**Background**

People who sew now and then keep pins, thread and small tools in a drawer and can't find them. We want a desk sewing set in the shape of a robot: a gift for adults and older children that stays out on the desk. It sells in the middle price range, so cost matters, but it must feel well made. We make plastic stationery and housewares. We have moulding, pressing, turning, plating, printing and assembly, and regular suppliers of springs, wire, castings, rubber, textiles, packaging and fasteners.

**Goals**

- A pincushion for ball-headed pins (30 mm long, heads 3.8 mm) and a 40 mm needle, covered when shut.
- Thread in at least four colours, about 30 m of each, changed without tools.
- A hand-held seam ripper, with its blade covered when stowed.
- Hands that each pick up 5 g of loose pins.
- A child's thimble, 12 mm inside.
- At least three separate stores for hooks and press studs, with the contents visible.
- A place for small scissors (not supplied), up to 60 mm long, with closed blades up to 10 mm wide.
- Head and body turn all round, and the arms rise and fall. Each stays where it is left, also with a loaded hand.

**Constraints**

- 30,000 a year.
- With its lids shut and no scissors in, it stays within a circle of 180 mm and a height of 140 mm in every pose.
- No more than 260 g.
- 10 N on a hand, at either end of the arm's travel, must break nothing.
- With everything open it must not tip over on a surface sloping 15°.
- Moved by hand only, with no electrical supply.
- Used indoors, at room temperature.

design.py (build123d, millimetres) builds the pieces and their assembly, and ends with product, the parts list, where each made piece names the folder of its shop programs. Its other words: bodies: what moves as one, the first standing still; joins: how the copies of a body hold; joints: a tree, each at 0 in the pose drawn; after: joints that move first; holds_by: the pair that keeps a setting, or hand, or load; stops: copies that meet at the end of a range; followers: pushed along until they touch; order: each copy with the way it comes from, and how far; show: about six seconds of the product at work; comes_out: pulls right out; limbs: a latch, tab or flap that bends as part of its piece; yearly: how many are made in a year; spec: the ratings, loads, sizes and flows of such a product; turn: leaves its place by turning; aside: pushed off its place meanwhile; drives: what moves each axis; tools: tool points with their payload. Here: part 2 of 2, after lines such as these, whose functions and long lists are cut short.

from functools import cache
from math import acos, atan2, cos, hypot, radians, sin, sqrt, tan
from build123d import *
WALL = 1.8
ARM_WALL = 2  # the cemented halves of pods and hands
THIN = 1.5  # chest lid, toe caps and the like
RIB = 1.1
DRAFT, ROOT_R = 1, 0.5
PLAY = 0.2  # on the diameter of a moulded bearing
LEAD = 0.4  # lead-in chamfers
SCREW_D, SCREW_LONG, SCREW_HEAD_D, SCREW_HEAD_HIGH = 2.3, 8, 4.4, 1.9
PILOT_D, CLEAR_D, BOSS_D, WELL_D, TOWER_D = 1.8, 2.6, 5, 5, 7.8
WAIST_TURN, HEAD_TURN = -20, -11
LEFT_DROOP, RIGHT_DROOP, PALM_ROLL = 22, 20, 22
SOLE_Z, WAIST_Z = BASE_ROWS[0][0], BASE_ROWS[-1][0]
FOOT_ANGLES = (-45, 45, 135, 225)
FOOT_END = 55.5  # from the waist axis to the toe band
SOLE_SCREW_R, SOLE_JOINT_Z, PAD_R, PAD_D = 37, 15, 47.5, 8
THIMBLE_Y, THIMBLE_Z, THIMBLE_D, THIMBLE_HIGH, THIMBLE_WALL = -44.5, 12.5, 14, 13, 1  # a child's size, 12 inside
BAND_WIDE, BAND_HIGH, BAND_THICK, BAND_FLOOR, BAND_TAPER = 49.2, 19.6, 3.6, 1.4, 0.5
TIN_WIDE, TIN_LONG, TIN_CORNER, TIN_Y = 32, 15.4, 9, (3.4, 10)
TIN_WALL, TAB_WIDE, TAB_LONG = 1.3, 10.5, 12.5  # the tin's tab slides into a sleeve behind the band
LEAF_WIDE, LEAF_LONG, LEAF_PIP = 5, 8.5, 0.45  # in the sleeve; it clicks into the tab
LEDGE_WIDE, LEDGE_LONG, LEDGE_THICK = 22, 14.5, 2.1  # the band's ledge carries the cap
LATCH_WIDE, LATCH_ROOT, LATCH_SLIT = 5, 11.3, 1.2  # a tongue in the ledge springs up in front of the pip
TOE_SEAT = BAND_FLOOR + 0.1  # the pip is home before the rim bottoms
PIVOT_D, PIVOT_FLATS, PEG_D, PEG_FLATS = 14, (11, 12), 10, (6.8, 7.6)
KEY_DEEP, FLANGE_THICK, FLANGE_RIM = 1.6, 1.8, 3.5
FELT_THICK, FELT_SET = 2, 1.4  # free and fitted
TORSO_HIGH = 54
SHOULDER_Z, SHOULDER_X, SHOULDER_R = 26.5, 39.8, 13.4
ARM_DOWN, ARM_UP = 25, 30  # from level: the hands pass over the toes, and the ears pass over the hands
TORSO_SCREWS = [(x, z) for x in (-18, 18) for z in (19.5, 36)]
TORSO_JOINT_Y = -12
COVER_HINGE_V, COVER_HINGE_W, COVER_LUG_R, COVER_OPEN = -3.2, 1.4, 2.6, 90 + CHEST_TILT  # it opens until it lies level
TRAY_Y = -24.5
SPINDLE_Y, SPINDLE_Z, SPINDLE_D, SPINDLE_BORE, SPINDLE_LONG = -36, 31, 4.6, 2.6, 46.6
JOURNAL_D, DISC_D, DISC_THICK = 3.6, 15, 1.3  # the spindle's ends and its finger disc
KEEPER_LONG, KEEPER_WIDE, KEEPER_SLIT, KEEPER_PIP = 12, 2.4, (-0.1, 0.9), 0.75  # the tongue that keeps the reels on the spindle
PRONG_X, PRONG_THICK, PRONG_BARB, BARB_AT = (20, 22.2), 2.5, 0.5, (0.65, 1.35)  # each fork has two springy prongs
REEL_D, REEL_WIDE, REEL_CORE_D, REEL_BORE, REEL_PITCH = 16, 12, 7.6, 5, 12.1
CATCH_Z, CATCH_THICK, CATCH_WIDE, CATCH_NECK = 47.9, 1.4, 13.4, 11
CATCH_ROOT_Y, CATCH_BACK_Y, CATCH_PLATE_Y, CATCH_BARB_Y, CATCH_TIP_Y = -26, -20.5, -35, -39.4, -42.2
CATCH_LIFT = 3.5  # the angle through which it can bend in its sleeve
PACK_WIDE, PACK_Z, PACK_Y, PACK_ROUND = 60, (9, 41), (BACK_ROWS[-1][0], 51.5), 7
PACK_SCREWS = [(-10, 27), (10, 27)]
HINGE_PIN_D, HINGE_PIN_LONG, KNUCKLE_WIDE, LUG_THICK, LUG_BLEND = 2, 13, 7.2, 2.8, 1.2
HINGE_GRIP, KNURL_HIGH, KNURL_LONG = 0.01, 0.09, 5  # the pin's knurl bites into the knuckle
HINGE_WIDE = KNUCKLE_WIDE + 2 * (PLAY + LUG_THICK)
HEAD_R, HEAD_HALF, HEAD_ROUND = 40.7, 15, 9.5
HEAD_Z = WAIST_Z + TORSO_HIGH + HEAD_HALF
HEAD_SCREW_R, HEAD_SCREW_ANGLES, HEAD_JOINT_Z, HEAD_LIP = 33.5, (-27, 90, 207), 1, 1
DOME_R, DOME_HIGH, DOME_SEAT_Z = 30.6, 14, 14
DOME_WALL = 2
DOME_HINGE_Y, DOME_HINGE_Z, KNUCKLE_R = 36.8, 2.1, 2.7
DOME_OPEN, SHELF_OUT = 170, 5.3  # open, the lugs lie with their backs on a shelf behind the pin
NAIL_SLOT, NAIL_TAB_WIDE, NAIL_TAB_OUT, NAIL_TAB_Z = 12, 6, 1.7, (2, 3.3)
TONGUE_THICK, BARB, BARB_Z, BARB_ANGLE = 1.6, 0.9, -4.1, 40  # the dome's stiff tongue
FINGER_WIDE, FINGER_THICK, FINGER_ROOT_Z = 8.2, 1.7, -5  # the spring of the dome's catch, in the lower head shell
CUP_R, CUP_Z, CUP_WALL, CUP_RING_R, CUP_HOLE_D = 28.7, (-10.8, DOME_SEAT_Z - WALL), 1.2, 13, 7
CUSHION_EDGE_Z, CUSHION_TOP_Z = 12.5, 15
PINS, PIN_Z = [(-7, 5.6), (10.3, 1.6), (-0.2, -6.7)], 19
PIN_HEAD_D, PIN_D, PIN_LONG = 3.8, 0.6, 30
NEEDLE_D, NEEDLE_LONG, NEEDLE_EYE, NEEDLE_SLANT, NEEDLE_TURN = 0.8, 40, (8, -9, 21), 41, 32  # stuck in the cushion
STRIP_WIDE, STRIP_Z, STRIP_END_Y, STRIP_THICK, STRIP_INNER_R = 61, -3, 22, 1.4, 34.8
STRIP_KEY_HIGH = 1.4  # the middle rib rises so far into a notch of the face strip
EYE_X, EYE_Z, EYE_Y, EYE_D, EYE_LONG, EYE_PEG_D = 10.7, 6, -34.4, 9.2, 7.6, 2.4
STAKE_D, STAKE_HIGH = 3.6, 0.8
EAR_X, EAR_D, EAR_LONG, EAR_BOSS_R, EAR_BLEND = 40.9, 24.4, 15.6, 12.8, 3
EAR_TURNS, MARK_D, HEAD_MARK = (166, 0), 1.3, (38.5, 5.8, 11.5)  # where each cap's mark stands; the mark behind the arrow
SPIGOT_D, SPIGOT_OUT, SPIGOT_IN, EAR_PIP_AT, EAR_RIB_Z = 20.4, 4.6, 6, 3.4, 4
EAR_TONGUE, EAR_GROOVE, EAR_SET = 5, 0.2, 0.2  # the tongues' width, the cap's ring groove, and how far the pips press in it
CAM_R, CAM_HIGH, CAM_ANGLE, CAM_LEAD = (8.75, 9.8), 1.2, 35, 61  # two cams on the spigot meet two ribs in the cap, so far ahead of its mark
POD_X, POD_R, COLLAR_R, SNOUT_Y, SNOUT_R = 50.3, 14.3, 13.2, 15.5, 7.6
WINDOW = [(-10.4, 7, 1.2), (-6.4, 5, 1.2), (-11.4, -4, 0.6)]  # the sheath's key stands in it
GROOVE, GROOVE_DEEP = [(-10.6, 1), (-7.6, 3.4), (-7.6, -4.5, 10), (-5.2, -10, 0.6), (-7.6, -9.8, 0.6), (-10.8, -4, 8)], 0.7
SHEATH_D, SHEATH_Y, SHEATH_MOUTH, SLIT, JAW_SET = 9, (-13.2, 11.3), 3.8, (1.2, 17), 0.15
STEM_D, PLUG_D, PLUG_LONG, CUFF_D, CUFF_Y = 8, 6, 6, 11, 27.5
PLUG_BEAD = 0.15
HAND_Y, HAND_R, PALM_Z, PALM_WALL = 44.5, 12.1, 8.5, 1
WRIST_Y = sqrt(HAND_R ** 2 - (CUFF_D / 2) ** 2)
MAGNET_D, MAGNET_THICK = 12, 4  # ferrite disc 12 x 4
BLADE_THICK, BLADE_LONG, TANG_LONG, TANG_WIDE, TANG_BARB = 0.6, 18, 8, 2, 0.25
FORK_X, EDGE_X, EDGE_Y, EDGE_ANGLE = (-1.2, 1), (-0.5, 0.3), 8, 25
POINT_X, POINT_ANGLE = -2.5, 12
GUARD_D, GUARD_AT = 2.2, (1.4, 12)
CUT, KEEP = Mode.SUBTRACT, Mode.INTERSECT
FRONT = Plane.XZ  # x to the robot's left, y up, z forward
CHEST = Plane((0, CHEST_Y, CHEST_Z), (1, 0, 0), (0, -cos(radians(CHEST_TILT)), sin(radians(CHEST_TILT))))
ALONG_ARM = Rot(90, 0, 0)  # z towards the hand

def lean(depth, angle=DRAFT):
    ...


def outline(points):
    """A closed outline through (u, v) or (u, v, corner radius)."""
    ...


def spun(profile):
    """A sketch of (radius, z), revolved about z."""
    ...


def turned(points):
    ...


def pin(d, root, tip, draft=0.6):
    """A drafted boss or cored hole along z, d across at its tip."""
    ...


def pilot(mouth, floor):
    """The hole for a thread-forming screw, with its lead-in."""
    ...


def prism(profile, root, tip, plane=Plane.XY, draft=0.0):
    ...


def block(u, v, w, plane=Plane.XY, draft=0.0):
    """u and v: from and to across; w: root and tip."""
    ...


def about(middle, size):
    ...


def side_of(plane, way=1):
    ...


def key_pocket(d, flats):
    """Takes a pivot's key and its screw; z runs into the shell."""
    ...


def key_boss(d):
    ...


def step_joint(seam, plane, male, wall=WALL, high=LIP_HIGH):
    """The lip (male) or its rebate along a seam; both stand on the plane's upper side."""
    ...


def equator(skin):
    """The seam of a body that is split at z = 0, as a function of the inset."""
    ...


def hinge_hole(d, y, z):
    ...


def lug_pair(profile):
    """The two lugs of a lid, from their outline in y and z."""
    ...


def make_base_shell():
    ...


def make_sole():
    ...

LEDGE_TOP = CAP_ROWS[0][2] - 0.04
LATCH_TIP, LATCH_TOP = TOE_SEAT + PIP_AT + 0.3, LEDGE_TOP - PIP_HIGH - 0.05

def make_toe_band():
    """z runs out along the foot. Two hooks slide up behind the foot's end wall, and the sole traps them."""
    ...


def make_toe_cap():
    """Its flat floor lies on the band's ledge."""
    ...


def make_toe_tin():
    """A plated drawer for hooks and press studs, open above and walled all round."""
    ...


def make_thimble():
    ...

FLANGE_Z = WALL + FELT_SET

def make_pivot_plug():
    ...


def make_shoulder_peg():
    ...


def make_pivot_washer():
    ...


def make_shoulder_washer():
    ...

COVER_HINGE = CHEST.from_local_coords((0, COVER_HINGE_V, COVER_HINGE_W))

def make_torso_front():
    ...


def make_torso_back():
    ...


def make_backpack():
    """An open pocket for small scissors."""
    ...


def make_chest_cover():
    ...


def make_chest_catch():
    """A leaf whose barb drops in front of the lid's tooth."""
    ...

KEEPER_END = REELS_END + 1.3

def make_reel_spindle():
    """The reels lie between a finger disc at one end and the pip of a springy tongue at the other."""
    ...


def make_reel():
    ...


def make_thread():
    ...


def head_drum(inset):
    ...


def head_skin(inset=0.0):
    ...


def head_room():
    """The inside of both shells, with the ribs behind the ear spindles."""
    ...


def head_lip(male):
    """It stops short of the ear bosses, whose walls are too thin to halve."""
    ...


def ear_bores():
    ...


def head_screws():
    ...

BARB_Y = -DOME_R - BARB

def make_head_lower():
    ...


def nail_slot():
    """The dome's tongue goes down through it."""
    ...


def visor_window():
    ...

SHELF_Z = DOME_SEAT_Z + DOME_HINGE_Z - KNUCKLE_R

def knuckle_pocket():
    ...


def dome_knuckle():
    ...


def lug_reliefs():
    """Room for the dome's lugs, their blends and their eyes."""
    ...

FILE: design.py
def arrow():
    """Twisted this way until its mark meets the one on the head, the left ear rides up its cams and comes off."""
    x = EAR_X - 4
    with BuildPart() as part:
        add(prism(outline([(x - 0.9, -4), (x + 0.9, -4), (x + 0.9, 0), (x + 1.9, 0), (x, 3.2), (x - 1.9, 0), (x - 0.9, 0)]), 11, HEAD_HALF + 1))
        add(head_skin(-0.45), mode=KEEP)
    return part.part


def make_head_upper():
    with BuildPart() as room:
        add(head_room())
        add(pin(2 * DOME_R + 3, HEAD_HALF, CUP_Z[1], 10), mode=CUT)
        add(block(about(0, NAIL_SLOT + 2.4), (-DOME_R - 2.7, -DOME_R + 2), (HEAD_HALF, CUP_Z[1]), draft=DRAFT), mode=CUT)
        add(block(about(0, HINGE_WIDE + 5), (DOME_R - 1, HEAD_R), (HEAD_HALF, SHELF_Z - 1.6), draft=DRAFT), mode=CUT)
        with Locations(*head_screws()):
            add(pin(BOSS_D, HEAD_HALF, HEAD_JOINT_Z), mode=CUT)
    with BuildPart() as part:
        add(head_skin())
        add(side_of(Plane.XY), mode=KEEP)
        add(dome_knuckle())
        add(lug_reliefs(), mode=CUT)
        add(arrow())
        with Locations(HEAD_MARK[:2]):
            add(pin(MARK_D - 0.2, HEAD_HALF, HEAD_MARK[2], 3), mode=CUT)
        add(room.part, mode=CUT)
        add(head_lip(False) - [place * pin(BOSS_D + 1, 3, HEAD_JOINT_Z) for place in head_screws()], mode=CUT)
        add(pin(2 * (DOME_R + 0.25), HEAD_HALF + 1, DOME_SEAT_Z, 3), mode=CUT)
        add(pin(2 * (CUP_R - CUP_WALL), HEAD_HALF, CUP_Z[1] - 1, DRAFT), mode=CUT)
        add(nail_slot(), mode=CUT)
        add(knuckle_pocket(), mode=CUT)
        add(visor_window() - head_drum(WALL + 0.05), mode=CUT)
        add(ear_bores(), mode=CUT)
        with Locations(*head_screws()):
            add(pilot(HEAD_JOINT_Z, CUP_Z[1]), mode=CUT)
        add(hinge_hole(HINGE_PIN_D - HINGE_GRIP, DOME_HINGE_Y, DOME_SEAT_Z + DOME_HINGE_Z), mode=CUT)
    return part.part


def eye_places():
    return [FRONT.location * Pos(side * EYE_X, EYE_Z, -EYE_Y) for side in (1, -1)]


def strip_notch():
    """It straddles the middle rib, so that the face can't slide round in the head."""
    half = (RIB + PLAY) / 2
    right = [(half + LEAD, STRIP_Z), (half, STRIP_Z + LEAD), (half, STRIP_Z + STRIP_KEY_HIGH + PLAY)]
    return prism(outline([*right, *((-x, z) for x, z in right[::-1])]), STRIP_INNER_R, HEAD_R, FRONT)


def make_face_strip():
    outer = WALL + 0.1
    with BuildPart() as part:
        add(head_drum(outer))
        add(head_drum(outer + STRIP_THICK), mode=CUT)
        add(pin(2 * STRIP_INNER_R, -HEAD_HALF, HEAD_HALF, 0), mode=CUT)
        add(block(about(0, STRIP_WIDE), (STRIP_Z, HEAD_HALF), (STRIP_END_Y, 45), FRONT), mode=KEEP)
        add(strip_notch(), mode=CUT)
        for place in eye_places():
            add(place * pin(EYE_D + 2.6, 6, -STRIP_THICK, DRAFT) & head_drum(outer + 0.05))
            add(place * pin(EYE_D + 0.2, 8, 0, DRAFT), mode=CUT)
            add(place * pin(EYE_PEG_D + 0.1, 0, -STRIP_THICK), mode=CUT)
    return part.part


def eye_skin(inset=0.0):
    r, tip = EYE_D / 2 - inset, EYE_LONG - inset
    return turned([(0, 0), (r, 0), (r - lean(tip), tip, r - 0.3), (0, tip)])


def eye_blank(tail):
    """As moulded, with so much peg behind the face strip."""
    with BuildPart() as part:
        add(eye_skin())
        add(eye_skin(1.2), mode=CUT)
        add(pin(EYE_PEG_D - 0.1, EYE_LONG - 0.8, -STRIP_THICK - tail, 0.5))
    return part.part


def make_eye():
    with BuildPart() as part:
        add(eye_blank(0))
        add(turned([(0, -STRIP_THICK), (STAKE_D / 2, -STRIP_THICK), (STAKE_D / 2, -STRIP_THICK - STAKE_HIGH, 0.5), (0, -STRIP_THICK - STAKE_HIGH)]))
    return part.part


def cup_skin(inset=0.0):
    low, high = CUP_Z
    return turned([(0, low + inset), (CUP_R - inset - lean(high - low - inset, 3), low + inset, 5 - inset), (CUP_R - inset, high), (0, high)])


def make_cushion_cup():
    low = CUP_Z[0]
    with BuildPart() as part:
        add(cup_skin())
        add(cup_skin(CUP_WALL), mode=CUT)
        add(turned([(CUP_RING_R + 0.1, low), (CUP_RING_R + 1.3, low), (CUP_RING_R + 1.2, low - 1.6), (CUP_RING_R + 0.3, low - 1.6)]))
        add(pin(CUP_HOLE_D, low + CUP_WALL, low, 10), mode=CUT)  # the neck's screw is driven through it
    return part.part


CUSHION_R = CUP_R - CUP_WALL
CROWN_R = (CUSHION_R ** 2 + (CUSHION_TOP_Z - CUSHION_EDGE_Z) ** 2) / (2 * (CUSHION_TOP_Z - CUSHION_EDGE_Z))


def make_cushion():
    low = CUP_Z[0] + CUP_WALL
    foot = (CUSHION_R - lean(CUP_Z[1] - low, 3), low)
    with BuildPart() as part:
        with BuildSketch(Plane.XZ) as sketch:
            with BuildLine():
                Polyline((0, CUSHION_TOP_Z), (0, low), foot, (CUSHION_R, CUP_Z[1]), (CUSHION_R, CUSHION_EDGE_Z))
                RadiusArc((0, CUSHION_TOP_Z), (CUSHION_R, CUSHION_EDGE_Z), CROWN_R)
            make_face()
            fillet(sketch.vertices().sort_by_distance((*foot, 0))[0], 4)
        revolve(axis=Axis.Z)
    return part.part


def dome_skin(inset=0.0):
    edge = [(DOME_R, 0), (DOME_R - 0.05, 1.7), (DOME_R - 0.9, 2)] if not inset else [(DOME_R - inset, 0), (DOME_R - inset - 0.1, 0.7)]
    (r, z), top = edge[-1], DOME_HIGH - inset
    with BuildSketch() as sketch:
        with BuildLine():
            Polyline((0, top), (0, 0), *edge)
            RadiusArc((0, top), (r, z), (r ** 2 + (top - z) ** 2) / (2 * (top - z)))
        make_face()
    return spun(sketch.sketch)


BRIDGE_Z = HEAD_HALF - DOME_SEAT_Z + 0.2


def dome_lug():
    """Its straight back lies flat on the shelf when the dome is open."""
    y, z, r, slope = DOME_HINGE_Y, DOME_HINGE_Z, KNUCKLE_R, radians(180 - DOME_OPEN)
    heel, crest = ((y + r * sin(slope) - run * cos(slope), z + r * cos(slope) + run * sin(slope)) for run in (0, SHELF_OUT + 1.5))
    with BuildSketch() as sketch:
        with Locations((y, z)):
            Circle(r)
        add(outline([(DOME_R - 3, 0), (y, 0), (y, z), heel, (*crest, 4), (DOME_R - 7, crest[1] - 0.3)]))
    return sketch.sketch


def dome_tongue():
    """A nail tab above the rim; below it a short, stiff tongue with a barb."""
    face, back, (under, top) = -DOME_R - 0.02, TONGUE_THICK - DOME_R, NAIL_TAB_Z
    tip, end = face - NAIL_TAB_OUT, BARB_Z - 2.1
    return prism(outline([(back + 1.5, top), (tip, top, ROOT_R), (tip - 0.02, under), (face, under, ROOT_R), (face, BARB_Z + BARB / tan(radians(BARB_ANGLE))), (face - BARB, BARB_Z), (face - BARB, BARB_Z - 0.3),
                          (face + 0.2, end), (back - 0.15, end), (back, 0, 0.3), (back + 0.35, 0), (back + 0.35, 0.7)]), *about(0, NAIL_TAB_WIDE), Plane.YZ)


def make_dome():
    with BuildPart() as part:
        add(dome_skin())
        add(lug_pair(dome_lug()))
        fillet([edge for edge in part.edges(Select.NEW) if (edge @ 0.5).Z > 0.1], LUG_BLEND)
        add(block(about(0, KNUCKLE_WIDE + 1), (DOME_R - 2, DOME_R + 1.8), (BRIDGE_Z, BRIDGE_Z + THIN)))
        add(block(about(0, 4.4), (DOME_R + 1, DOME_HINGE_Y - KNUCKLE_R - 0.3), (BRIDGE_Z, BRIDGE_Z + 2.2), draft=3))
        add(dome_tongue())
        add(dome_skin(DOME_WALL), mode=CUT)
        add(hinge_hole(HINGE_PIN_D + PLAY, DOME_HINGE_Y, DOME_HINGE_Z), mode=CUT)
    return part.part


EAR_FLOOR, EAR_FLANGE = 1.4 - SPIGOT_IN, (-WALL - 1.9, -WALL - 0.5)


def ear_tongues():
    """Their faces lie under the spigot's, and each pip is drawn into the floor of the cap's groove."""
    r, crest = SPIGOT_D / 2, SPIGOT_D / 2 + EAR_GROOVE + EAR_SET
    tongue = [(r - 1.33, EAR_FLOOR - 0.2), (r - 0.22, EAR_FLOOR - 0.2), (r - 0.14, EAR_PIP_AT - 0.9), (crest, EAR_PIP_AT - 0.2), (crest, EAR_PIP_AT + 0.1), (r - 0.3, SPIGOT_OUT), (r - 1.23, SPIGOT_OUT)]
    with BuildPart() as part:
        add(turned(tongue))
        add(block(about(0, 2 * SPIGOT_D), about(0, EAR_TONGUE), (EAR_FLOOR - 0.2, SPIGOT_OUT), draft=0.6), mode=KEEP)
    return part.part


def ear_gaps():
    """The tongues stand in them."""
    with BuildPart() as part:
        with GridLocations(SPIGOT_D, 0, 2, 1):
            add(block(about(0, 6), about(0, EAR_TONGUE + 2.3), (SPIGOT_OUT, EAR_FLOOR), draft=0.6))
    return part.part


CAM_RUN = CAM_HIGH / tan(radians(CAM_ANGLE))


def ear_cams():
    top = SPIGOT_OUT + CAM_HIGH
    with BuildPart() as part:
        add(prism(outline([(-CAM_RUN - 0.2, SPIGOT_OUT), (CAM_RUN + 0.2, SPIGOT_OUT), (0.2, top), (-0.2, top)]), -SPIGOT_D, SPIGOT_D, FRONT))
        add(turned([(CAM_R[0], SPIGOT_OUT), (CAM_R[1], SPIGOT_OUT), (CAM_R[1] - 0.1, top), (CAM_R[0] + 0.05, top)]), mode=KEEP)
    return part.part


def make_ear_spindle():
    """z runs outwards from the ear's seat. Two pips spring into the cap's ring groove, however the cap is turned."""
    r = SPIGOT_D / 2
    with BuildPart() as part:
        add(turned([(0, -SPIGOT_IN), (r - 0.3, -SPIGOT_IN), (r - 0.2, EAR_FLANGE[0]), (r + 1.1, EAR_FLANGE[0]), (r + 1.1, EAR_FLANGE[1]), (r, EAR_FLANGE[1]),
                    (r - 0.07, SPIGOT_OUT - 0.8), (r - 0.3, SPIGOT_OUT), (CAM_R[0], SPIGOT_OUT), (r - 1.6, EAR_FLOOR), (0, EAR_FLOOR)]))
        add(ear_gaps(), mode=CUT)
        add(ear_tongues())
        add(ear_cams())
        with GridLocations(0, 6, 1, 2):  # keys between the ribs of the two head shells
            add(block(about(0, 2 * EAR_RIB_Z - PLAY), about(0, RIB), (-SPIGOT_IN, -SPIGOT_IN - 1.3), draft=DRAFT))
        add(pin(SPINDLE_D - 0.1, EAR_FLOOR, EAR_FLOOR + REEL_WIDE + 2.5))
        add(pin(SPINDLE_BORE - 0.2, EAR_FLOOR + REEL_WIDE + 2.5, EAR_FLOOR, 0.5), mode=CUT)
    return part.part


def make_ear_cap():
    """The groove is 2% of the bore, and strips off the core. The mark lies towards +x."""
    r, bore, low = EAR_D / 2, SPIGOT_D / 2, SPIGOT_OUT + 0.1
    groove = [(bore + 0.01, EAR_PIP_AT - 0.5), (bore + EAR_GROOVE, EAR_PIP_AT - 0.25), (bore + EAR_GROOVE, EAR_PIP_AT + 0.3), (bore, EAR_PIP_AT + 0.9)]
    rib = outline([(-0.2, low), (0.2, low), (0.6, low + 0.4 * tan(radians(CAM_ANGLE))), (0.7, EAR_LONG - 4), (-0.7, EAR_LONG - 4), (-0.6, low + 0.4 * tan(radians(CAM_ANGLE)))])
    with BuildPart() as ribs:
        add(prism(rib, -r, r, Plane.YZ))
        add(pin(2 * CAM_R[0], low, EAR_LONG - 4), mode=CUT)
    with BuildPart() as room:
        add(turned([(0, 0), (bore + 0.5, 0), (bore + 0.06, LEAD + 0.3), *groove, (bore - 0.2, SPIGOT_OUT + CAM_HIGH + 0.2), (bore - 1.9, EAR_LONG - 1.6, 7), (0, EAR_LONG - 1.6)]))
        add(Rot(0, 0, -CAM_LEAD) * ribs.part, mode=CUT)
    with BuildPart() as part:
        add(turned([(0, 0), (r, 0), (r - 2.6, EAR_LONG, 9.4), (0, EAR_LONG)]))
        add(room.part, mode=CUT)
        with Locations((r - 0.5 + MARK_D / 2, 0)):
            add(pin(MARK_D, 4, 1), mode=CUT)
    return part.part


# ---------------------------------------------------------------- arms: z along the shoulder axis, the hand towards -y

POD_SEAT = SHOULDER_X - POD_X


@cache
def pod_skin(inset=0.0):
    r, end = POD_R - inset, (SNOUT_R - 0.6 * inset, SNOUT_Y - 0.5 - inset)
    touch = atan2(*end) + acos(r / hypot(*end))
    with BuildSketch() as sketch:
        with BuildLine():
            Polyline((0, -r), (0, end[1] + 0.5), (STEM_D / 2 - 0.5, end[1] + 0.5), end, (r * sin(touch), r * cos(touch)))
            ThreePointArc((r * sin(touch), r * cos(touch)), (r, 0), (0, -r))
        make_face()
    return ALONG_ARM * spun(sketch.sketch)


def pod_room(way):
    """With a cradle for the sheath's end, and a bulkhead that backs its jaws when the arm is forced."""
    with BuildPart() as part:
        add(pod_skin(ARM_WALL))
        if way < 0:
            add(side_of(Plane.XY.offset(POD_SEAT + WALL), -1), mode=CUT)
            add(pin(2 * (COLLAR_R - ARM_WALL) - 0.2, -4, POD_SEAT + WALL, 2))
        for y, wide, tip in ((-8.5, 2 * POD_R, 0), (8, 8, 2)):
            add(block(about(0, wide), about(y, 1.3), (way * POD_R, way * tip), draft=0.6), mode=CUT)
    return part.part


def arm_hole():
    with BuildPart() as part:
        add(ALONG_ARM * pin(STEM_D + PLAY, -SHEATH_Y[0] - 0.5, SNOUT_Y + 1, 0))
        add(ALONG_ARM * pin(SHEATH_D + PLAY, -SHEATH_Y[1] + 1, 0, 0))
        with BuildSketch(FRONT):
            SlotOverall(SHEATH_D + 0.8, SHEATH_D + PLAY)
        extrude(amount=-SHEATH_Y[0] - 1)
    return part.part


def make_pod_inner():
    seat = Pos(0, 0, POD_SEAT)
    with BuildPart() as part:
        add(pod_skin())
        add(block(about(0, 40), about(0, 40), (POD_SEAT, 0)), mode=KEEP)
        add(turned([(0, POD_SEAT), (COLLAR_R - 0.2, POD_SEAT, 0.8), (COLLAR_R, -4), (0, -4)]))
        add(pod_room(-1), mode=CUT)
        add(step_joint(equator(pod_skin), Plane.XY, True, ARM_WALL))
        add(arm_hole(), mode=CUT)
        add(seat * key_boss(PEG_D))
        add(seat * Rot(0, 0, 90) * key_pocket(PEG_D, PEG_FLATS), mode=CUT)
    return part.part


def pod_window():
    return prism(outline(WINDOW), POD_R, 2, draft=0.6)


def pod_groove():
    """Runs forward from the window to a blunt end."""
    return prism(outline(GROOVE), POD_R, 2, draft=0.6) - pod_skin(GROOVE_DEEP)


def make_pod_outer():
    with BuildPart() as part:
        add(pod_skin())
        add(side_of(Plane.XY), mode=KEEP)
        add(pod_room(1), mode=CUT)
        add(step_joint(equator(pod_skin), Plane.XY, False, ARM_WALL), mode=CUT)
        add(arm_hole(), mode=CUT)
        add(pod_window(), mode=CUT)
        fillet([edge for edge in part.edges(Select.LAST) if (edge @ 0.5).length > POD_R - 0.01 and (edge @ 0.5).Z > 2], 0.3)
        add(pod_groove(), mode=CUT)
    return part.part


def sheath_bores():
    """The mouth that the forearm's bead snaps through, and the room behind it. Each jaw is drawn in, and presses at its middle."""
    mouth, end = -SHEATH_Y[0], -SHEATH_Y[1]
    r, step = PLUG_D / 2 + PLUG_BEAD + 0.1, mouth - SHEATH_MOUTH
    shift = r - PLUG_D / 2 + JAW_SET
    jaw = turned([(0, mouth), (r + LEAD, mouth), (r, mouth - 2 * LEAD), (r, step), (r + shift, step - 0.5), (0, step - 0.5)])
    room = turned([(0, step - 0.5), (r + 0.15, step - 0.5), (r + 0.35, end), (0, end)])
    with BuildPart() as part:
        add(Pos(shift, 0) * jaw)
        add(Pos(-shift, 0) * jaw, mode=KEEP)
        add(pin(2 * r + 0.2, mouth, step - 0.5, 0), mode=KEEP)
        add(room)
    return [ALONG_ARM * (part.part & side_of(Plane.XY.offset(step), way)) for way in (1, -1)]


def make_sheath():
    """The forearm's socket, slit into two springy jaws. Its key stands in the pod's window, so that it can't turn."""
    with BuildPart() as key:
        with BuildSketch():
            add(outline(WINDOW))
            offset(amount=-0.2)
        extrude(amount=POD_R, taper=0.6)
        add(pod_skin(1.1), mode=KEEP)
    with BuildPart() as part:
        add(ALONG_ARM * pin(SHEATH_D, -SHEATH_Y[1], -SHEATH_Y[0], 0))
        add(block((-9.8, -3), (1, 5), (0, THIN)))
        add(key.part)
        add(sheath_bores(), mode=CUT)
        add(block(about(0, SLIT[0]), (SHEATH_Y[0] - 1, SHEATH_Y[0] + SLIT[1]), (-SHEATH_D, SHEATH_D)), mode=CUT)
    return part.part


PLUG_END = -SHEATH_Y[0] - PLUG_LONG
ARM_END = HAND_Y - WRIST_Y + ARM_WALL + 1.4


def forearm_bores():
    """The slot for the blade's tang, and the hollow of the stem."""
    return [block(about(0, TANG_WIDE + 0.15), about(0, BLADE_THICK + 0.2), (PLUG_END, PLUG_END + TANG_LONG + 0.3), draft=0.55),
            pin(3.6, ARM_END, PLUG_END + TANG_LONG + 2)]


def make_forearm():
    """z runs from the shoulder axis to the hand."""
    plug, seat, wrist = PLUG_D / 2, -SHEATH_Y[0], HAND_Y - WRIST_Y
    bead = seat - SHEATH_MOUTH
    with BuildPart() as part:
        add(turned([(0, PLUG_END), (plug - LEAD, PLUG_END), (plug + PLUG_BEAD, bead - 0.8), (plug + PLUG_BEAD, bead - 0.4), (plug, bead), (plug, seat), (STEM_D / 2, seat),
                    (STEM_D / 2, CUFF_Y), (CUFF_D / 2 - 0.5, CUFF_Y, 0.4), (CUFF_D / 2, wrist), (3.3, wrist), (3.3, wrist + ARM_WALL + 0.1), (4.1, wrist + ARM_WALL + 0.1), (4.1, ARM_END), (0, ARM_END)]))
        add(forearm_bores(), mode=CUT)
    return part.part


@cache
def hand_skin(inset=0.0):
    r, flat = HAND_R - inset, WRIST_Y - inset
    with BuildSketch() as sketch:
        with BuildLine():
            Polyline((0, r), (0, -flat), (sqrt(r ** 2 - flat ** 2), -flat))
            ThreePointArc((sqrt(r ** 2 - flat ** 2), -flat), (r, 0), (0, r))
        make_face()
    return ALONG_ARM * spun(sketch.sketch)


def wrist_hole():
    return ALONG_ARM * pin(6.7, -HAND_R, -WRIST_Y + ARM_WALL + 1, 0)


MAGNET_Z = PALM_Z - PALM_WALL - MAGNET_THICK


def make_hand_palm():
    with BuildPart() as room:
        add(hand_skin(ARM_WALL))
        add(side_of(Plane.XY.offset(PALM_Z - PALM_WALL)), mode=CUT)
        with PolarLocations((MAGNET_D + PLAY) / 2 + 3, 4, 45):  # ribs that centre the magnet
            add(block(about(0, 6), about(0, RIB), (PALM_Z - PALM_WALL, MAGNET_Z), draft=DRAFT), mode=CUT)
    with BuildPart() as part:
        add(hand_skin())
        add(block(about(0, 30), about(0, 30), (0, PALM_Z)), mode=KEEP)
        add(room.part, mode=CUT)
        add(step_joint(equator(hand_skin), Plane.XY, False, ARM_WALL), mode=CUT)
        add(wrist_hole(), mode=CUT)
    return part.part


def make_hand_back():
    with BuildPart() as part:
        add(hand_skin())
        add(side_of(Plane.XY), mode=CUT)
        add(hand_skin(ARM_WALL), mode=CUT)
        add(step_joint(equator(hand_skin), Plane.XY, True, ARM_WALL))
        add(wrist_hole(), mode=CUT)
        add(pin(BOSS_D, WALL / 2 - HAND_R, MAGNET_Z - PLAY))  # backs the magnet
        add(pin(2.6, MAGNET_Z, ARM_WALL - HAND_R + 0.2), mode=CUT)
    return part.part


def blade_outline():
    """Barbed tang, a long point, a short prong for the guard ball, and the edge between them."""
    tang, (ball_x, ball_y), r = TANG_WIDE / 2 - 0.01, GUARD_AT, 0.25
    left, right = POINT_X, 2 * ball_x - FORK_X[1]
    barbs = [point for y in (-5, -2) for point in ((tang, y - 1.4), (tang + TANG_BARB, y, r), (tang, y + 0.3))]
    flank = [(tang - 0.3, -TANG_LONG, r), *barbs, (tang, 0, r)]
    return [*flank, (right, 0.3, r), (right, ball_y, r), (FORK_X[1], ball_y, r), (FORK_X[1], EDGE_Y, 0.7), (FORK_X[0], EDGE_Y, 0.6),
            (left + 0.6, BLADE_LONG, r), (left, BLADE_LONG, r), (left, 0.3, r), *((-x, *rest) for x, *rest in flank[::-1])]


def make_ripper_blade():
    with BuildPart() as part:
        extrude(outline(blade_outline()), BLADE_THICK, dir=(0, 0, 1))
        with BuildSketch(Plane.XY.offset(1)), Locations((sum(EDGE_X) / 2, EDGE_Y)):
            SlotCenterToCenter(EDGE_X[1] - EDGE_X[0], 2 / tan(radians(EDGE_ANGLE)))
        extrude(amount=-0.99, taper=90 - EDGE_ANGLE, mode=CUT)
        add(prism(outline([(BLADE_LONG, 0.01), (BLADE_LONG, 1), (BLADE_LONG - 1 / tan(radians(POINT_ANGLE)), 1)]), POINT_X - 1, 0, Plane.YZ), mode=CUT)
    return part.part


# ---------------------------------------------------------------- bought parts

def make_screw():
    with BuildPart() as part:
        add(turned([(0, -SCREW_LONG), (0.25, -SCREW_LONG), (SCREW_D / 2, 1.8 - SCREW_LONG), (SCREW_D / 2, 0), (SCREW_HEAD_D / 2, 0), (SCREW_HEAD_D / 2, SCREW_HEAD_HIGH, 0.8), (0, SCREW_HEAD_HIGH)]))
        with Locations((0, 0, SCREW_HEAD_HIGH)):
            Box(2.2, 0.5, 2, mode=CUT)
            Box(0.5, 2.2, 2, mode=CUT)
    return part.part


def make_hinge_pin():
    with BuildPart() as part:
        Cylinder(HINGE_PIN_D / 2, HINGE_PIN_LONG, align=(Align.CENTER, Align.CENTER, Align.MIN))
        chamfer(part.edges().filter_by(GeomType.CIRCLE), 0.15)
        with PolarLocations(HINGE_PIN_D / 2, 12):
            add(prism(outline([(-0.1, -0.15), (KNURL_HIGH, 0), (-0.1, 0.15)]), *about(HINGE_PIN_LONG / 2, KNURL_LONG)))
    return part.part


def make_magnet():
    with BuildPart() as part:
        Cylinder(MAGNET_D / 2, MAGNET_THICK, align=(Align.CENTER, Align.CENTER, Align.MIN))
        chamfer(part.edges().filter_by(GeomType.CIRCLE), 0.2)
    return part.part


def make_rubber_foot():
    return turned([(0, 0), (PAD_D / 2, 0), (PAD_D / 2 - 0.65, -SOLE_Z), (0, -SOLE_Z)])


def make_marking_pin():
    with BuildPart() as part:
        Sphere(PIN_HEAD_D / 2)
        add(turned([(0, 0), (PIN_D / 2, 0), (PIN_D / 2, PIN_HEAD_D / 2 + 2 - PIN_LONG), (0, PIN_HEAD_D / 2 - PIN_LONG)]))
    return part.part


def make_needle():
    half, r = NEEDLE_LONG / 2, NEEDLE_D / 2
    with BuildPart() as part:
        add(turned([(0, -half), (r, 4 - half), (r, half, 0.3), (0, half)]))
        add(block(about(0, 0.3), (half - 3, half - 1), (-1, 1), FRONT), mode=CUT)
    return part.part


def make_guard_ball():
    with BuildPart() as part:
        Sphere(GUARD_D / 2)
        add(pin(1.1, -GUARD_D, 0, 0), mode=CUT)
    return part.part


# ---------------------------------------------------------------- places

FLIP = Rot(180, 0, 0)
TORSO = Pos(0, 0, WAIST_Z) * Rot(0, 0, WAIST_TURN)
HEAD = Pos(0, 0, HEAD_Z) * Rot(0, 0, HEAD_TURN)
FEET = [Rot(0, 0, angle) * Pos(0, -FOOT_END, SOLE_Z) * FRONT.location for angle in FOOT_ANGLES]
CORNERS = [Rot(0, 0, angle) for angle in FOOT_ANGLES]
EARS = [HEAD * Rot(0, side * 90, 0) * Pos(0, 0, EAR_X) for side in (1, -1)]
DOME = HEAD * Pos(0, 0, DOME_SEAT_Z)
COVER = TORSO * CHEST.location
PACK = TORSO * Pos(0, PACK_Y[0], 0) * Rot(0, 0, 180) * FRONT.location
SPINDLE = TORSO * Pos(0, SPINDLE_Y, SPINDLE_Z) * Rot(0, 90, 0)
REELS = [*(SPINDLE * Pos(0, 0, k * REEL_PITCH) for k in (1, 0, -1)), *(ear * Pos(0, 0, EAR_FLOOR + 0.1 + REEL_WIDE / 2) for ear in EARS)]
ARMS = [TORSO * Pos(side * POD_X, 0, SHOULDER_Z) * Rot(droop, 0, 0) for side, droop in ((1, LEFT_DROOP), (-1, RIGHT_DROOP))]
PODS = [arm * Rot(0, side * 90, 0) for arm, side in zip(ARMS, (1, -1))]
PEGS = [pod * Pos(0, 0, POD_SEAT) * FLIP * Rot(0, 0, side * 90) for pod, side in zip(PODS, (1, -1))]
HANDS = [arm * Pos(0, -HAND_Y, 0) * Rot(0, -side * (90 + PALM_ROLL), 0) for arm, side in zip(ARMS, (1, -1))]
PLUGS = [Pos(0, 0, WAIST_Z), HEAD * Pos(0, 0, -HEAD_HALF) * FLIP]
BLADE = ARMS[0] * Pos(0, -PLUG_END, -BLADE_THICK / 2)
PIVOT_SCREW = Pos(0, 0, -KEY_DEEP - WALL) * FLIP
FELT = Pos(0, 0, FLANGE_Z - FELT_THICK)
SCREWS = [*(place * PIVOT_SCREW for place in PLUGS + PEGS),
          *(corner * Pos(0, -SOLE_SCREW_R, SOLE_JOINT_Z - WALL) * FLIP for corner in CORNERS),
          *(HEAD * place * Pos(0, 0, HEAD_JOINT_Z - WALL) * FLIP for place in head_screws()),
          *(TORSO * FRONT.location * Pos(x, z, -TORSO_JOINT_Y - WALL) * FLIP for x, z in TORSO_SCREWS),
          *(PACK * Pos(x, z, WALL) for x, z in PACK_SCREWS)]
PIN_PLACES = [HEAD * Pos(x, y, PIN_Z) for x, y in PINS]
NEEDLE = HEAD * Pos(*NEEDLE_EYE) * Rot(0, 0, NEEDLE_TURN) * Rot(NEEDLE_SLANT, 0, 0) * Pos(0, 0, -NEEDLE_LONG / 2)
ACROSS = Rot(0, 90, 0) * Pos(0, 0, -HINGE_PIN_LONG / 2)
DOME_PIN = DOME * Pos(0, DOME_HINGE_Y, DOME_HINGE_Z)
COVER_PIN = TORSO * Pos(COVER_HINGE)

if __name__ == "__main__":
    band, cap, tin, foot = make_toe_band(), make_toe_cap(), make_toe_tin(), make_rubber_foot()
    plug, peg, plug_felt, peg_felt = make_pivot_plug(), make_shoulder_peg(), make_pivot_washer(), make_shoulder_washer()
    reel, thread, marking_pin, hinge_pin, screw = make_reel(), make_thread(), make_marking_pin(), make_hinge_pin(), make_screw()
    eye, ear_spindle, ear_cap = make_eye(), make_ear_spindle(), make_ear_cap()
    pod_inner, pod_outer, sheath, forearm = make_pod_inner(), make_pod_outer(), make_sheath(), make_forearm()
    hand_palm, hand_back, magnet = make_hand_palm(), make_hand_back(), make_magnet()

    assembly = Compound(children=[
        Location() * make_base_shell(),  # Base shell-1
        Location() * make_sole(),  # Sole-1
        *[corner * Pos(0, -PAD_R, SOLE_Z) * foot for corner in CORNERS],  # Rubber foot
        *[place * band for place in FEET],  # Toe band
        *[place * Pos(0, 0, TOE_SEAT) * tin for place in FEET],  # Toe tin
        *[place * Pos(0, 0, TOE_SEAT) * cap for place in FEET],  # Toe cap
        Pos(0, THIMBLE_Y, THIMBLE_Z) * make_thimble(),  # Thimble-1
        *[place * plug for place in PLUGS],  # Pivot plug
        *[place * FELT * plug_felt for place in PLUGS],  # Pivot washer
        TORSO * make_torso_front(),  # Torso front-1
        TORSO * make_torso_back(),  # Torso back-1
        PACK * make_backpack(),  # Backpack-1
        COVER * make_chest_cover(),  # Chest cover-1
        TORSO * Pos(0, 0, CATCH_Z) * make_chest_catch(),  # Chest catch-1
        SPINDLE * make_reel_spindle(),  # Reel spindle-1
        *[place * reel for place in REELS],  # Reel
        REELS[0] * thread,  # Blue thread-1
        REELS[1] * thread,  # Pink thread-1
        REELS[2] * thread,  # Yellow thread-1
        *[place * thread for place in REELS[3:]],  # White thread
        HEAD * make_head_lower(),  # Head lower-1
        HEAD * make_head_upper(),  # Head upper-1
        HEAD * make_face_strip(),  # Face strip-1
        *[HEAD * place * eye for place in eye_places()],  # Eye
        HEAD * make_cushion_cup(),  # Cushion cup-1
        HEAD * make_cushion(),  # Cushion-1
        PIN_PLACES[0] * marking_pin,  # White pin-1
        PIN_PLACES[1] * marking_pin,  # Green pin-1
        PIN_PLACES[2] * marking_pin,  # Yellow pin-1
        NEEDLE * make_needle(),  # Needle-1
        DOME * make_dome(),  # Dome-1
        *[place * ACROSS * hinge_pin for place in (DOME_PIN, COVER_PIN)],  # Hinge pin
        *[place * ear_spindle for place in EARS],  # Ear spindle
        *[place * Rot(0, 0, turn) * ear_cap for place, turn in zip(EARS, EAR_TURNS)],  # Ear cap
        *[place * peg for place in PEGS],  # Shoulder peg
        *[place * FELT * peg_felt for place in PEGS],  # Shoulder washer
        *[place * pod_inner for place in PODS],  # Pod inner
        *[place * pod_outer for place in PODS],  # Pod outer
        *[place * sheath for place in PODS],  # Sheath
        *[place * ALONG_ARM * forearm for place in ARMS],  # Forearm
        *[place * hand_palm for place in HANDS],  # Hand palm
        *[place * hand_back for place in HANDS],  # Hand back
        *[place * Pos(0, 0, MAGNET_Z) * magnet for place in HANDS],  # Magnet
        BLADE * make_ripper_blade(),  # Ripper blade-1
        BLADE * Pos(*GUARD_AT, BLADE_THICK / 2) * Rot(-90, 0, 0) * make_guard_ball(),  # Guard ball-1
        *[place * screw for place in SCREWS],  # Screw
    ])

HERE = Location()
SIDES = {1: "left", 2: "right"}
TOES = {1: "right front", 2: "left front", 3: "left rear", 4: "right rear"}
THREADS = ["Blue thread-1", "Pink thread-1", "Yellow thread-1", "White thread-1", "White thread-2"]
MARKING_PINS = ["White pin-1", "Green pin-1", "Yellow pin-1"]
PIVOTS = [(f"{pivot}-{n}", f"{washer}-{n}", seats[n - 1]) for pivot, washer, seats in (("Pivot plug", "Pivot washer", PLUGS), ("Shoulder peg", "Shoulder washer", PEGS)) for n in SIDES]
PRONGS = {f"{hand} {level} prong": (side, up) for hand, side in (("left", 1), ("right", -1)) for level, up in (("upper", 1), ("lower", -1))}
TIN_OUT = TAB_LONG + 1
EAR_TWIST = CAM_LEAD + 90 - EAR_TURNS[0]
CAP_OFF = TIN_OUT + TIN_LONG + 3
YELLOW, CREAM = "#e3c11c plastic", "#e2dcae plastic"


def copies(name, *numbers):
    return [f"{name}-{n}" for n in numbers]


def at(place, *point):
    return tuple((place * Pos(*point)).position)


def way(place, *vector):
    return tuple((place * Pos(*vector)).position - place.position)


def span(corner, opposite):
    return [tuple(map(end, corner, opposite)) for end in (min, max)]


def put(names, place, *vector, travel=40):
    return {"put": names if isinstance(names, list) else [names], "from": way(place, *vector), "travel": travel}


def drive_in(*numbers):
    return [put(f"Screw-{n}", SCREWS[n - 1], 0, 0, 1, travel=60) for n in numbers]


def reel_steps(n):
    return {"group": f"reel {n}", "steps": [{"put": [f"Reel-{n}"]}, {"put": [THREADS[n - 1]], "in_place": "wound"}]}


def forearm_steps(n):
    hand, arm = HANDS[n - 1], ARMS[n - 1]
    ripper = [put("Ripper blade-1", arm, 0, 1, 0), put("Guard ball-1", arm, 0, 1, 0)] if n == 1 else []
    return {"group": f"forearm {n}", "steps": [
        {"put": [f"Hand palm-{n}"]}, put(f"Magnet-{n}", hand, 0, 0, -1), put(f"Forearm-{n}", hand, 0, 0, -1), put(f"Hand back-{n}", hand, 0, 0, -1), *ripper]}


def pod_steps(n):
    pod = PODS[n - 1]
    return [put(f"Pod inner-{n}", pod, 0, 0, 1), *drive_in(n + 2), put(f"Sheath-{n}", pod, 0, 0, 1), put(f"Pod outer-{n}", pod, 0, 0, 1)]


def slack(seat):
    """How far a pivot lies further in until its screw squeezes the washer."""
    return way(seat, 0, 0, FELT_THICK - FELT_SET)


def made(name, finish, material="ABS", **more):
    return {name: {"folder": name.lower().replace(" ", "_"), "material": material, "finish": finish, **more}}


product = {
    "name": "Desk sewing robot",
    "yearly": 30000,
    "pieces": {
        **made("Base shell", YELLOW), **made("Sole", YELLOW), **made("Toe band", "#1d2c33 plastic"),
        **made("Toe tin", "chrome"),
        **made("Toe cap", "#6f7d84 clear", "PS"), **made("Thimble", CREAM),
        **made("Pivot plug", CREAM), **made("Shoulder peg", CREAM),
        **made("Pivot washer", "white felt", "felt"), **made("Shoulder washer", "white felt", "felt"),
        **made("Torso front", YELLOW), **made("Torso back", YELLOW), **made("Backpack", YELLOW),
        **made("Chest cover", "clear", "PS"), **made("Chest catch", "#3fb5ad plastic"),
        **made("Reel spindle", YELLOW), **made("Reel", "white plastic", "PS"),
        **made("Head lower", YELLOW), **made("Head upper", YELLOW), **made("Face strip", CREAM), **made("Eye", "#27384f plastic", set=True),
        **made("Cushion cup", YELLOW), **made("Cushion", "#9c6200 foam", "foam"), **made("Dome", "clear", "PS"),
        **made("Ear spindle", CREAM, flexible=True),  # only the two tongues flex
        **made("Ear cap", CREAM),
        **made("Pod inner", YELLOW), **made("Pod outer", YELLOW),
        **made("Sheath", "#5c0f14 plastic", flexible=True),  # only the two jaws flex
        **made("Forearm", CREAM), **made("Hand palm", CREAM), **made("Hand back", CREAM),
        **made("Ripper blade", "stainless steel", "stainless steel 420"),
        "Screw": {"bought": "TAPPING 2.3x8"},
        "Hinge pin": {"bought": "centre-knurled hinge pin 2 x 13", "finish": "zinc steel", "material": "steel", "grams": 0.32},
        "Magnet": {"bought": "ferrite disc magnet 12 x 4", "finish": "ferrite", "material": "ferrite", "grams": 2.2},
        "Rubber foot": {"bought": "FOOT 8x2"},
        "Needle": {"bought": "sewing needle 0.8 x 40", "finish": "chrome", "material": "steel", "grams": 0.15},
        "Guard ball": {"bought": "half-drilled bead 2.2", "finish": "red plastic", "material": "ABS", "grams": 0.01},
        **{f"{name} thread": {"bought": "sewing thread, 30 m", "finish": f"{colour} fabric", "material": "fabric", "grams": 0.9}
           for name, colour in (("Blue", "#5f9fcb"), ("Pink", "#b56a66"), ("Yellow", "#d9ab12"), ("White", "#f0eee6"))},
        **{f"{name} pin": {"bought": "ball-headed marking pin 0.6 x 30", "finish": f"{colour} plastic", "material": "steel", "grams": 0.1}
           for name, colour in (("White", "#efe0c8"), ("Green", "#5d6b2e"), ("Yellow", "#e0b818"))},  # the colour is the head's, the shank is bright
    },
    "bodies": {
        "base": ["Base shell-1"],
        "torso": ["Torso front-1", "Torso back-1", "Backpack-1", "Chest catch-1", "Hinge pin-2", *copies("Screw", *range(12, 18))],
        "head": ["Head lower-1", "Head upper-1", "Face strip-1", "Cushion cup-1", "Cushion-1", "Pivot plug-2", "Pivot washer-2", "Hinge pin-1", *MARKING_PINS, "Needle-1",
                 *copies("Eye", 1, 2), *copies("Ear spindle", 1, 2), *copies("Screw", 2, 9, 10, 11)],
        "dome": ["Dome-1"],
        "chest cover": ["Chest cover-1"],
        "thimble": ["Thimble-1"],
        "spindle": ["Reel spindle-1"],
        **{f"{side} ear": [f"Ear cap-{n}"] for n, side in SIDES.items()},
        **{f"{side} shoulder": [f"Pod inner-{n}", f"Pod outer-{n}", f"Sheath-{n}", f"Shoulder peg-{n}", f"Shoulder washer-{n}", f"Screw-{n + 2}"] for n, side in SIDES.items()},
        **{f"{side} forearm": [f"Forearm-{n}", f"Hand palm-{n}", f"Hand back-{n}", f"Magnet-{n}", *(["Ripper blade-1", "Guard ball-1"] if n == 1 else [])] for n, side in SIDES.items()},
        **{f"{toe} toe cap": [f"Toe cap-{n}"] for n, toe in TOES.items()},
        **{f"{toe} toe tin": [f"Toe tin-{n}"] for n, toe in TOES.items()},
        **{f"reel {n}": [f"Reel-{n}", thread] for n, thread in enumerate(THREADS, 1)},
    },
    "joins": [
        *[[f"Rubber foot-{n}", "Sole-1", "glue"] for n in TOES],
        ["Hinge pin-1", "Head upper-1", "press"], ["Hinge pin-2", "Torso front-1", "press"],
        ["Chest catch-1", "Torso front-1", "glue"],
        ["Cushion-1", "Cushion cup-1", "glue"],
        *[[name, "Cushion-1", "rests"] for name in [*MARKING_PINS, "Needle-1"]],  # they are stuck into the foam, which grips their shanks
        *[[f"Eye-{n}", "Face strip-1", "stake"] for n in SIDES],
        *[[f"Pod outer-{n}", f"Pod inner-{n}", "glue"] for n in SIDES],  # solvent cement
        *[[f"Hand back-{n}", f"Hand palm-{n}", "glue"] for n in SIDES],  # solvent cement
        *[[f"{name}-{n}", f"Hand palm-{n}", "glue"] for n in SIDES for name in ("Forearm", "Magnet")],
        ["Ripper blade-1", "Forearm-1", "press"], ["Guard ball-1", "Ripper blade-1", "glue"],
        *[[thread, f"Reel-{n}", "linked"] for n, thread in enumerate(THREADS, 1)],
    ],
    "joints": [
        {"name": "waist", "type": "hinge", "on": "base", "moves": "torso", "at": (0, 0, WAIST_Z), "axis": (0, 0, 1), "holds_by": ["Pivot washer-1", "Torso back-1"]},
        {"name": "neck", "type": "hinge", "on": "torso", "moves": "head", "at": (0, 0, WAIST_Z + TORSO_HIGH), "axis": (0, 0, 1), "holds_by": ["Pivot washer-2", "Torso back-1"]},
        {"name": "dome", "type": "hinge", "on": "head", "moves": "dome", "at": at(DOME_PIN, 0, 0, 0), "axis": way(HEAD, -1, 0, 0), "range": [0, DOME_OPEN],
         "holds_by": ["Head lower-1", "Dome-1"]},
        {"name": "chest cover", "type": "hinge", "on": "torso", "moves": "chest cover", "at": at(COVER_PIN, 0, 0, 0), "axis": way(TORSO, 1, 0, 0), "range": [0, COVER_OPEN],
         "holds_by": ["Chest catch-1", "Chest cover-1"]},
        *[{"name": f"{SIDES[n]} shoulder", "type": "hinge", "on": "torso", "moves": f"{SIDES[n]} shoulder", "at": at(ARMS[n - 1], 0, 0, 0), "axis": way(TORSO, -1, 0, 0),
           "range": [droop - ARM_DOWN, droop + ARM_UP], "holds_by": [f"Shoulder washer-{n}", "Torso back-1"]} for n, droop in ((1, LEFT_DROOP), (2, RIGHT_DROOP))],
        *[{"name": f"{side} forearm", "type": "turn-slide", "on": f"{side} shoulder", "moves": f"{side} forearm", "at": at(ARMS[n - 1], 0, SHEATH_Y[0], 0), "axis": way(ARMS[n - 1], 0, -1, 0),
           "range": {"slide": [0, PLUG_LONG + BLADE_LONG + 2], "turn": [-180, 180]}, "comes_out": True, "holds_by": [f"Forearm-{n}", f"Sheath-{n}"]} for n, side in SIDES.items()],
        *[{"name": f"{side} ear", "type": "turn-slide", "on": "head", "moves": f"{side} ear", "at": at(EARS[n - 1], 0, 0, 0), "axis": way(EARS[n - 1], 0, 0, 1),
           "range": {"slide": [0, 15], "turn": [-180, 180]}, "after": {f"{side} ear.slide": CAM_HIGH},  # twice in a turn the cams lift it so far
           "comes_out": True, "holds_by": [f"Ear cap-{n}", f"Ear spindle-{n}"]} for n, side in SIDES.items()],
        *[{"name": f"{toe} toe cap", "type": "slide", "on": "base", "moves": f"{toe} toe cap", "at": at(FEET[n - 1], 0, BAND_HIGH / 2, TOE_SEAT), "axis": way(FEET[n - 1], 0, 0, 1),
           "range": [0, CAP_OFF], "comes_out": True, "holds_by": [f"Toe cap-{n}", f"Toe band-{n}"]} for n, toe in TOES.items()],
        *[{"name": f"{toe} toe tin", "type": "slide", "on": "base", "moves": f"{toe} toe tin", "at": at(FEET[n - 1], 0, BAND_HIGH / 2, TOE_SEAT), "axis": way(FEET[n - 1], 0, 0, 1),
           "range": [0, TIN_OUT], "after": {f"{toe} toe cap": CAP_OFF}, "comes_out": True, "holds_by": [f"Toe tin-{n}", f"Toe band-{n}"]} for n, toe in TOES.items()],
        {"name": "thimble", "type": "slide", "on": "base", "moves": "thimble", "at": (0, THIMBLE_Y, THIMBLE_Z), "axis": (0, 0, 1), "range": [0, 9], "comes_out": True,
         "holds_by": ["Thimble-1", "Base shell-1"]},
        {"name": "spindle", "type": "slide", "on": "torso", "moves": "spindle", "at": at(SPINDLE, 0, 0, 0), "axis": way(TORSO, 0, -1, 0), "range": [0, 8],
         "after": {"chest cover": COVER_OPEN}, "comes_out": True, "holds_by": ["Reel spindle-1", "Torso front-1"]},
        *[{"name": f"reel {n}", "type": "hinge", "on": "spindle", "moves": f"reel {n}", "at": at(REELS[n - 1], 0, 0, 0), "axis": way(SPINDLE, 0, 0, 1)} for n in (1, 2, 3)],
        *[{"name": f"reel {n + 3}", "type": "turn-slide", "on": "head", "moves": f"reel {n + 3}", "at": at(REELS[n + 2], 0, 0, 0), "axis": way(EARS[n - 1], 0, 0, 1),
           "range": {"slide": [0, 15], "turn": [-180, 180]}, "after": {f"{side} ear.slide": 15}, "comes_out": True} for n, side in SIDES.items()],
    ],
    "limbs": [
        {"name": "dome catch", "of": "Head lower-1", "box": [(-FINGER_WIDE / 2 - 0.5, BARB_Y - 2.5, FINGER_ROOT_Z + 0.1), (FINGER_WIDE / 2 + 0.5, BARB_Y + 1.5, HEAD_HALF)],
         "at": at(HEAD, 0, BARB_Y - 1.1, FINGER_ROOT_Z), "axis": way(HEAD, 1, 0, 0), "range": [0, 4.5]},
        {"name": "chest catch", "of": "Chest catch-1", "box": [(-CATCH_WIDE, CATCH_TIP_Y - 1, -2), (CATCH_WIDE, CATCH_ROOT_Y - 1, 2)],
         "at": at(TORSO, 0, CATCH_ROOT_Y - 1, CATCH_Z + CATCH_THICK / 2), "axis": way(TORSO, -1, 0, 0), "range": [0, CATCH_LIFT]},
        *[{"name": name, "of": "Torso front-1", "box": span((side * (PRONG_X[0] - 0.1), SPINDLE_Y - 4, SPINDLE_Z + up), (side * (PRONG_X[1] + 0.05), TRAY_Y - 1.2, SPINDLE_Z + up * 5)),
           "at": at(TORSO, side * PRONG_X[0], TRAY_Y - 1.2, SPINDLE_Z + up * (JOURNAL_D + PRONG_THICK) / 2), "axis": way(TORSO, -up, 0, 0), "range": [0, 3.5]} for name, (side, up) in PRONGS.items()],
        {"name": "reel keeper", "of": "Reel spindle-1", "box": [(sum(KEEPER_SLIT) / 2, -SPINDLE_D, KEEPER_END - KEEPER_LONG + 1), (SPINDLE_D, SPINDLE_D, KEEPER_END + 0.5)],
         "at": at(SPINDLE, 1.5, 0, KEEPER_END - KEEPER_LONG + 1), "axis": way(SPINDLE, 0, -1, 0), "range": [0, 5]},
        *[{"name": f"{toe} leaf", "of": f"Toe band-{n}", "box": [(-LEAF_WIDE / 2 - 0.5, TIN_Y[0] - 1.6, -LEAF_LONG - 1), (LEAF_WIDE / 2 + 0.5, TIN_Y[0] + 1, -0.5)],
           "at": at(FEET[n - 1], 0, TIN_Y[0] - 0.7, -0.5), "axis": way(FEET[n - 1], -1, 0, 0), "range": [0, 4]} for n, toe in TOES.items()],
        *[{"name": f"{toe} latch", "of": f"Toe band-{n}", "box": [(-LATCH_WIDE / 2 - 0.3, -LEDGE_THICK, LATCH_TIP - 0.5), (LATCH_WIDE / 2 + 0.3, LEDGE_TOP + 0.5, LATCH_ROOT - 0.3)],
           "at": at(FEET[n - 1], 0, LATCH_TOP - 0.7, LATCH_ROOT - 0.3), "axis": way(FEET[n - 1], -1, 0, 0), "range": [0, 6]} for n, toe in TOES.items()],
    ],
    "followers": [
        {"joint": "dome catch", "between": ["dome catch", "Dome-1"], "toward": -1},
        {"joint": "chest catch", "between": ["chest catch", "Chest cover-1"], "toward": -1},
        *[{"joint": name, "between": [name, "Reel spindle-1"], "toward": -1} for name in PRONGS],
        {"joint": "reel keeper", "between": ["reel keeper", "Reel-1"], "toward": -1},
        *[{"joint": f"{toe} {limb}", "between": [f"{toe} {limb}", f"{piece}-{n}"], "toward": -1} for n, toe in TOES.items() for limb, piece in (("leaf", "Toe tin"), ("latch", "Toe cap"))],
    ],
    "drives": [],  # every axis is moved by hand: there is no supply, motor, board or cable
    "stops": [
        {"joint": "dome", "at": 0, "between": ["Dome-1", "Head upper-1"]}, {"joint": "dome", "at": DOME_OPEN, "between": ["Dome-1", "Head upper-1"]},
        {"joint": "chest cover", "at": 0, "between": ["Chest cover-1", "Torso front-1"]}, {"joint": "chest cover", "at": COVER_OPEN, "between": ["Chest cover-1", "Torso front-1"]},
        *[{"joint": f"{SIDES[n]} shoulder", "at": droop + angle, "between": [f"Shoulder peg-{n}", half]}
          for n, droop in ((1, LEFT_DROOP), (2, RIGHT_DROOP)) for angle, half in ((-ARM_DOWN, "Torso front-1"), (ARM_UP, "Torso back-1"))],
    ],
    "order": [
        *[reel_steps(n) for n in range(1, 6)], forearm_steps(1), forearm_steps(2),
        *[{"group": f"pivot {n}", "steps": [{"put": [pivot]}, put(washer, seat, 0, 0, -1)]} for n, (pivot, washer, seat) in enumerate(PIVOTS, 1)],
        {"group": "face", "steps": [{"put": ["Face strip-1"]}, put(copies("Eye", 1, 2), HEAD, 0, -1, 0)]},
        {"group": "head", "steps": [
            {"put": ["Head lower-1"]}, put("Cushion cup-1", HEAD, 0, 0, 1), put(copies("Ear spindle", 1, 2), HEAD, 0, 0, 1), put("@face", HEAD, 0, 0, 1),
            put("Head upper-1", HEAD, 0, 0, 1), *drive_in(9, 10, 11)]},
        {"group": "reels", "steps": [{"put": ["Reel spindle-1"]}, *[put(f"@reel {n}", TORSO, 1, 0, 0, travel=50) for n in (3, 2, 1)]]},
        {"group": "base", "steps": [{"put": ["Base shell-1"]}, put("Thimble-1", HERE, 0, 0, 1)]},
        # The torso back lies open side up; the four pivots drop into its cradles, and the front shuts them in
        {"put": ["Torso back-1"]},
        *[{"put": [f"@pivot {n}"], "path": [slack(seat), way(TORSO, 0, -60, 0)]} for n, (_, _, seat) in enumerate(PIVOTS, 1)],
        {**put("Torso front-1", TORSO, 0, -1, 0, travel=60), "aside": {name: slack(seat) for *names, seat in PIVOTS for name in names}},
        *drive_in(12, 13, 14, 15), put("Backpack-1", TORSO, 0, 1, 0), *drive_in(16, 17),
        # Base, pods and head go on along their axes, one at a time, and each screw squeezes its washer
        put("@base", HERE, 0, 0, -1), *drive_in(1),
        put(copies("Toe band", *TOES), HERE, 0, 0, -1), put("Sole-1", HERE, 0, 0, -1), *drive_in(5, 6, 7, 8), put(copies("Rubber foot", *TOES), HERE, 0, 0, -1),
        *pod_steps(1), *pod_steps(2), put("@head", HEAD, 0, 0, 1), *drive_in(2),
        put("Cushion-1", HEAD, 0, 0, 1), put(MARKING_PINS, HEAD, 0, 0, 1), put("Needle-1", NEEDLE, 0, 0, 1), put("Dome-1", HEAD, 0, 0, 1), put("Hinge pin-1", HEAD, 1, 0, 0),
        put("@reels", TORSO, 0, -1, 0), put("Chest cover-1", COVER, 0, 0, 1), put("Hinge pin-2", TORSO, 1, 0, 0), put("Chest catch-1", TORSO, 0, -1, 0),
        *[put(f"@forearm {n}", ARMS[n - 1], 0, -1, 0) for n in SIDES],
        *[put(name, EARS[n - 1], 0, 0, 1) for n in SIDES for name in (f"@reel {n + 3}", f"Ear cap-{n}")],
        *[put(f"{name}-{n}", FEET[n - 1], 0, 0, 1) for n in TOES for name in ("Toe tin", "Toe cap")],
    ],
    "show": [
        {"move": {"waist": -WAIST_TURN + 15, "neck": -25, "left shoulder": 48, "right shoulder": 35}, "seconds": 1.1},
        {"move": {"dome": DOME_OPEN, "chest cover": COVER_OPEN, "right front toe cap": CAP_OFF}, "seconds": 1.1},
        {"move": {"left forearm.slide": PLUG_LONG + BLADE_LONG + 2, "left ear.slide": 15, "left ear.turn": EAR_TWIST, "right ear.slide": 15, "right front toe tin": TIN_OUT,
                  "spindle": 8, "reel 1": 360, "neck": 20}, "seconds": 1.4},
        {"move": {"left forearm.slide": 0, "left ear.slide": 0, "left ear.turn": 0, "right ear.slide": 0, "right front toe tin": 0, "spindle": 0}, "seconds": 1},
        {"move": {"dome": 0, "chest cover": 0, "right front toe cap": 0}, "seconds": 0.8},
        {"move": {"waist": 0, "neck": 0, "left shoulder": 0, "right shoulder": 0}, "seconds": 0.9},
    ],
    "tools": [{"on": f"Hand palm-{n}", "at": at(HANDS[n - 1], 0, 0, PALM_Z), "payload_kg": 0.005} for n in SIDES],
    "spec": {
        "grams": 210,
        "loads": [{"joint": f"{side} shoulder", "newtons": 10} for side in SIDES.values()],  # a hand forces the arm against its stop
    },
}
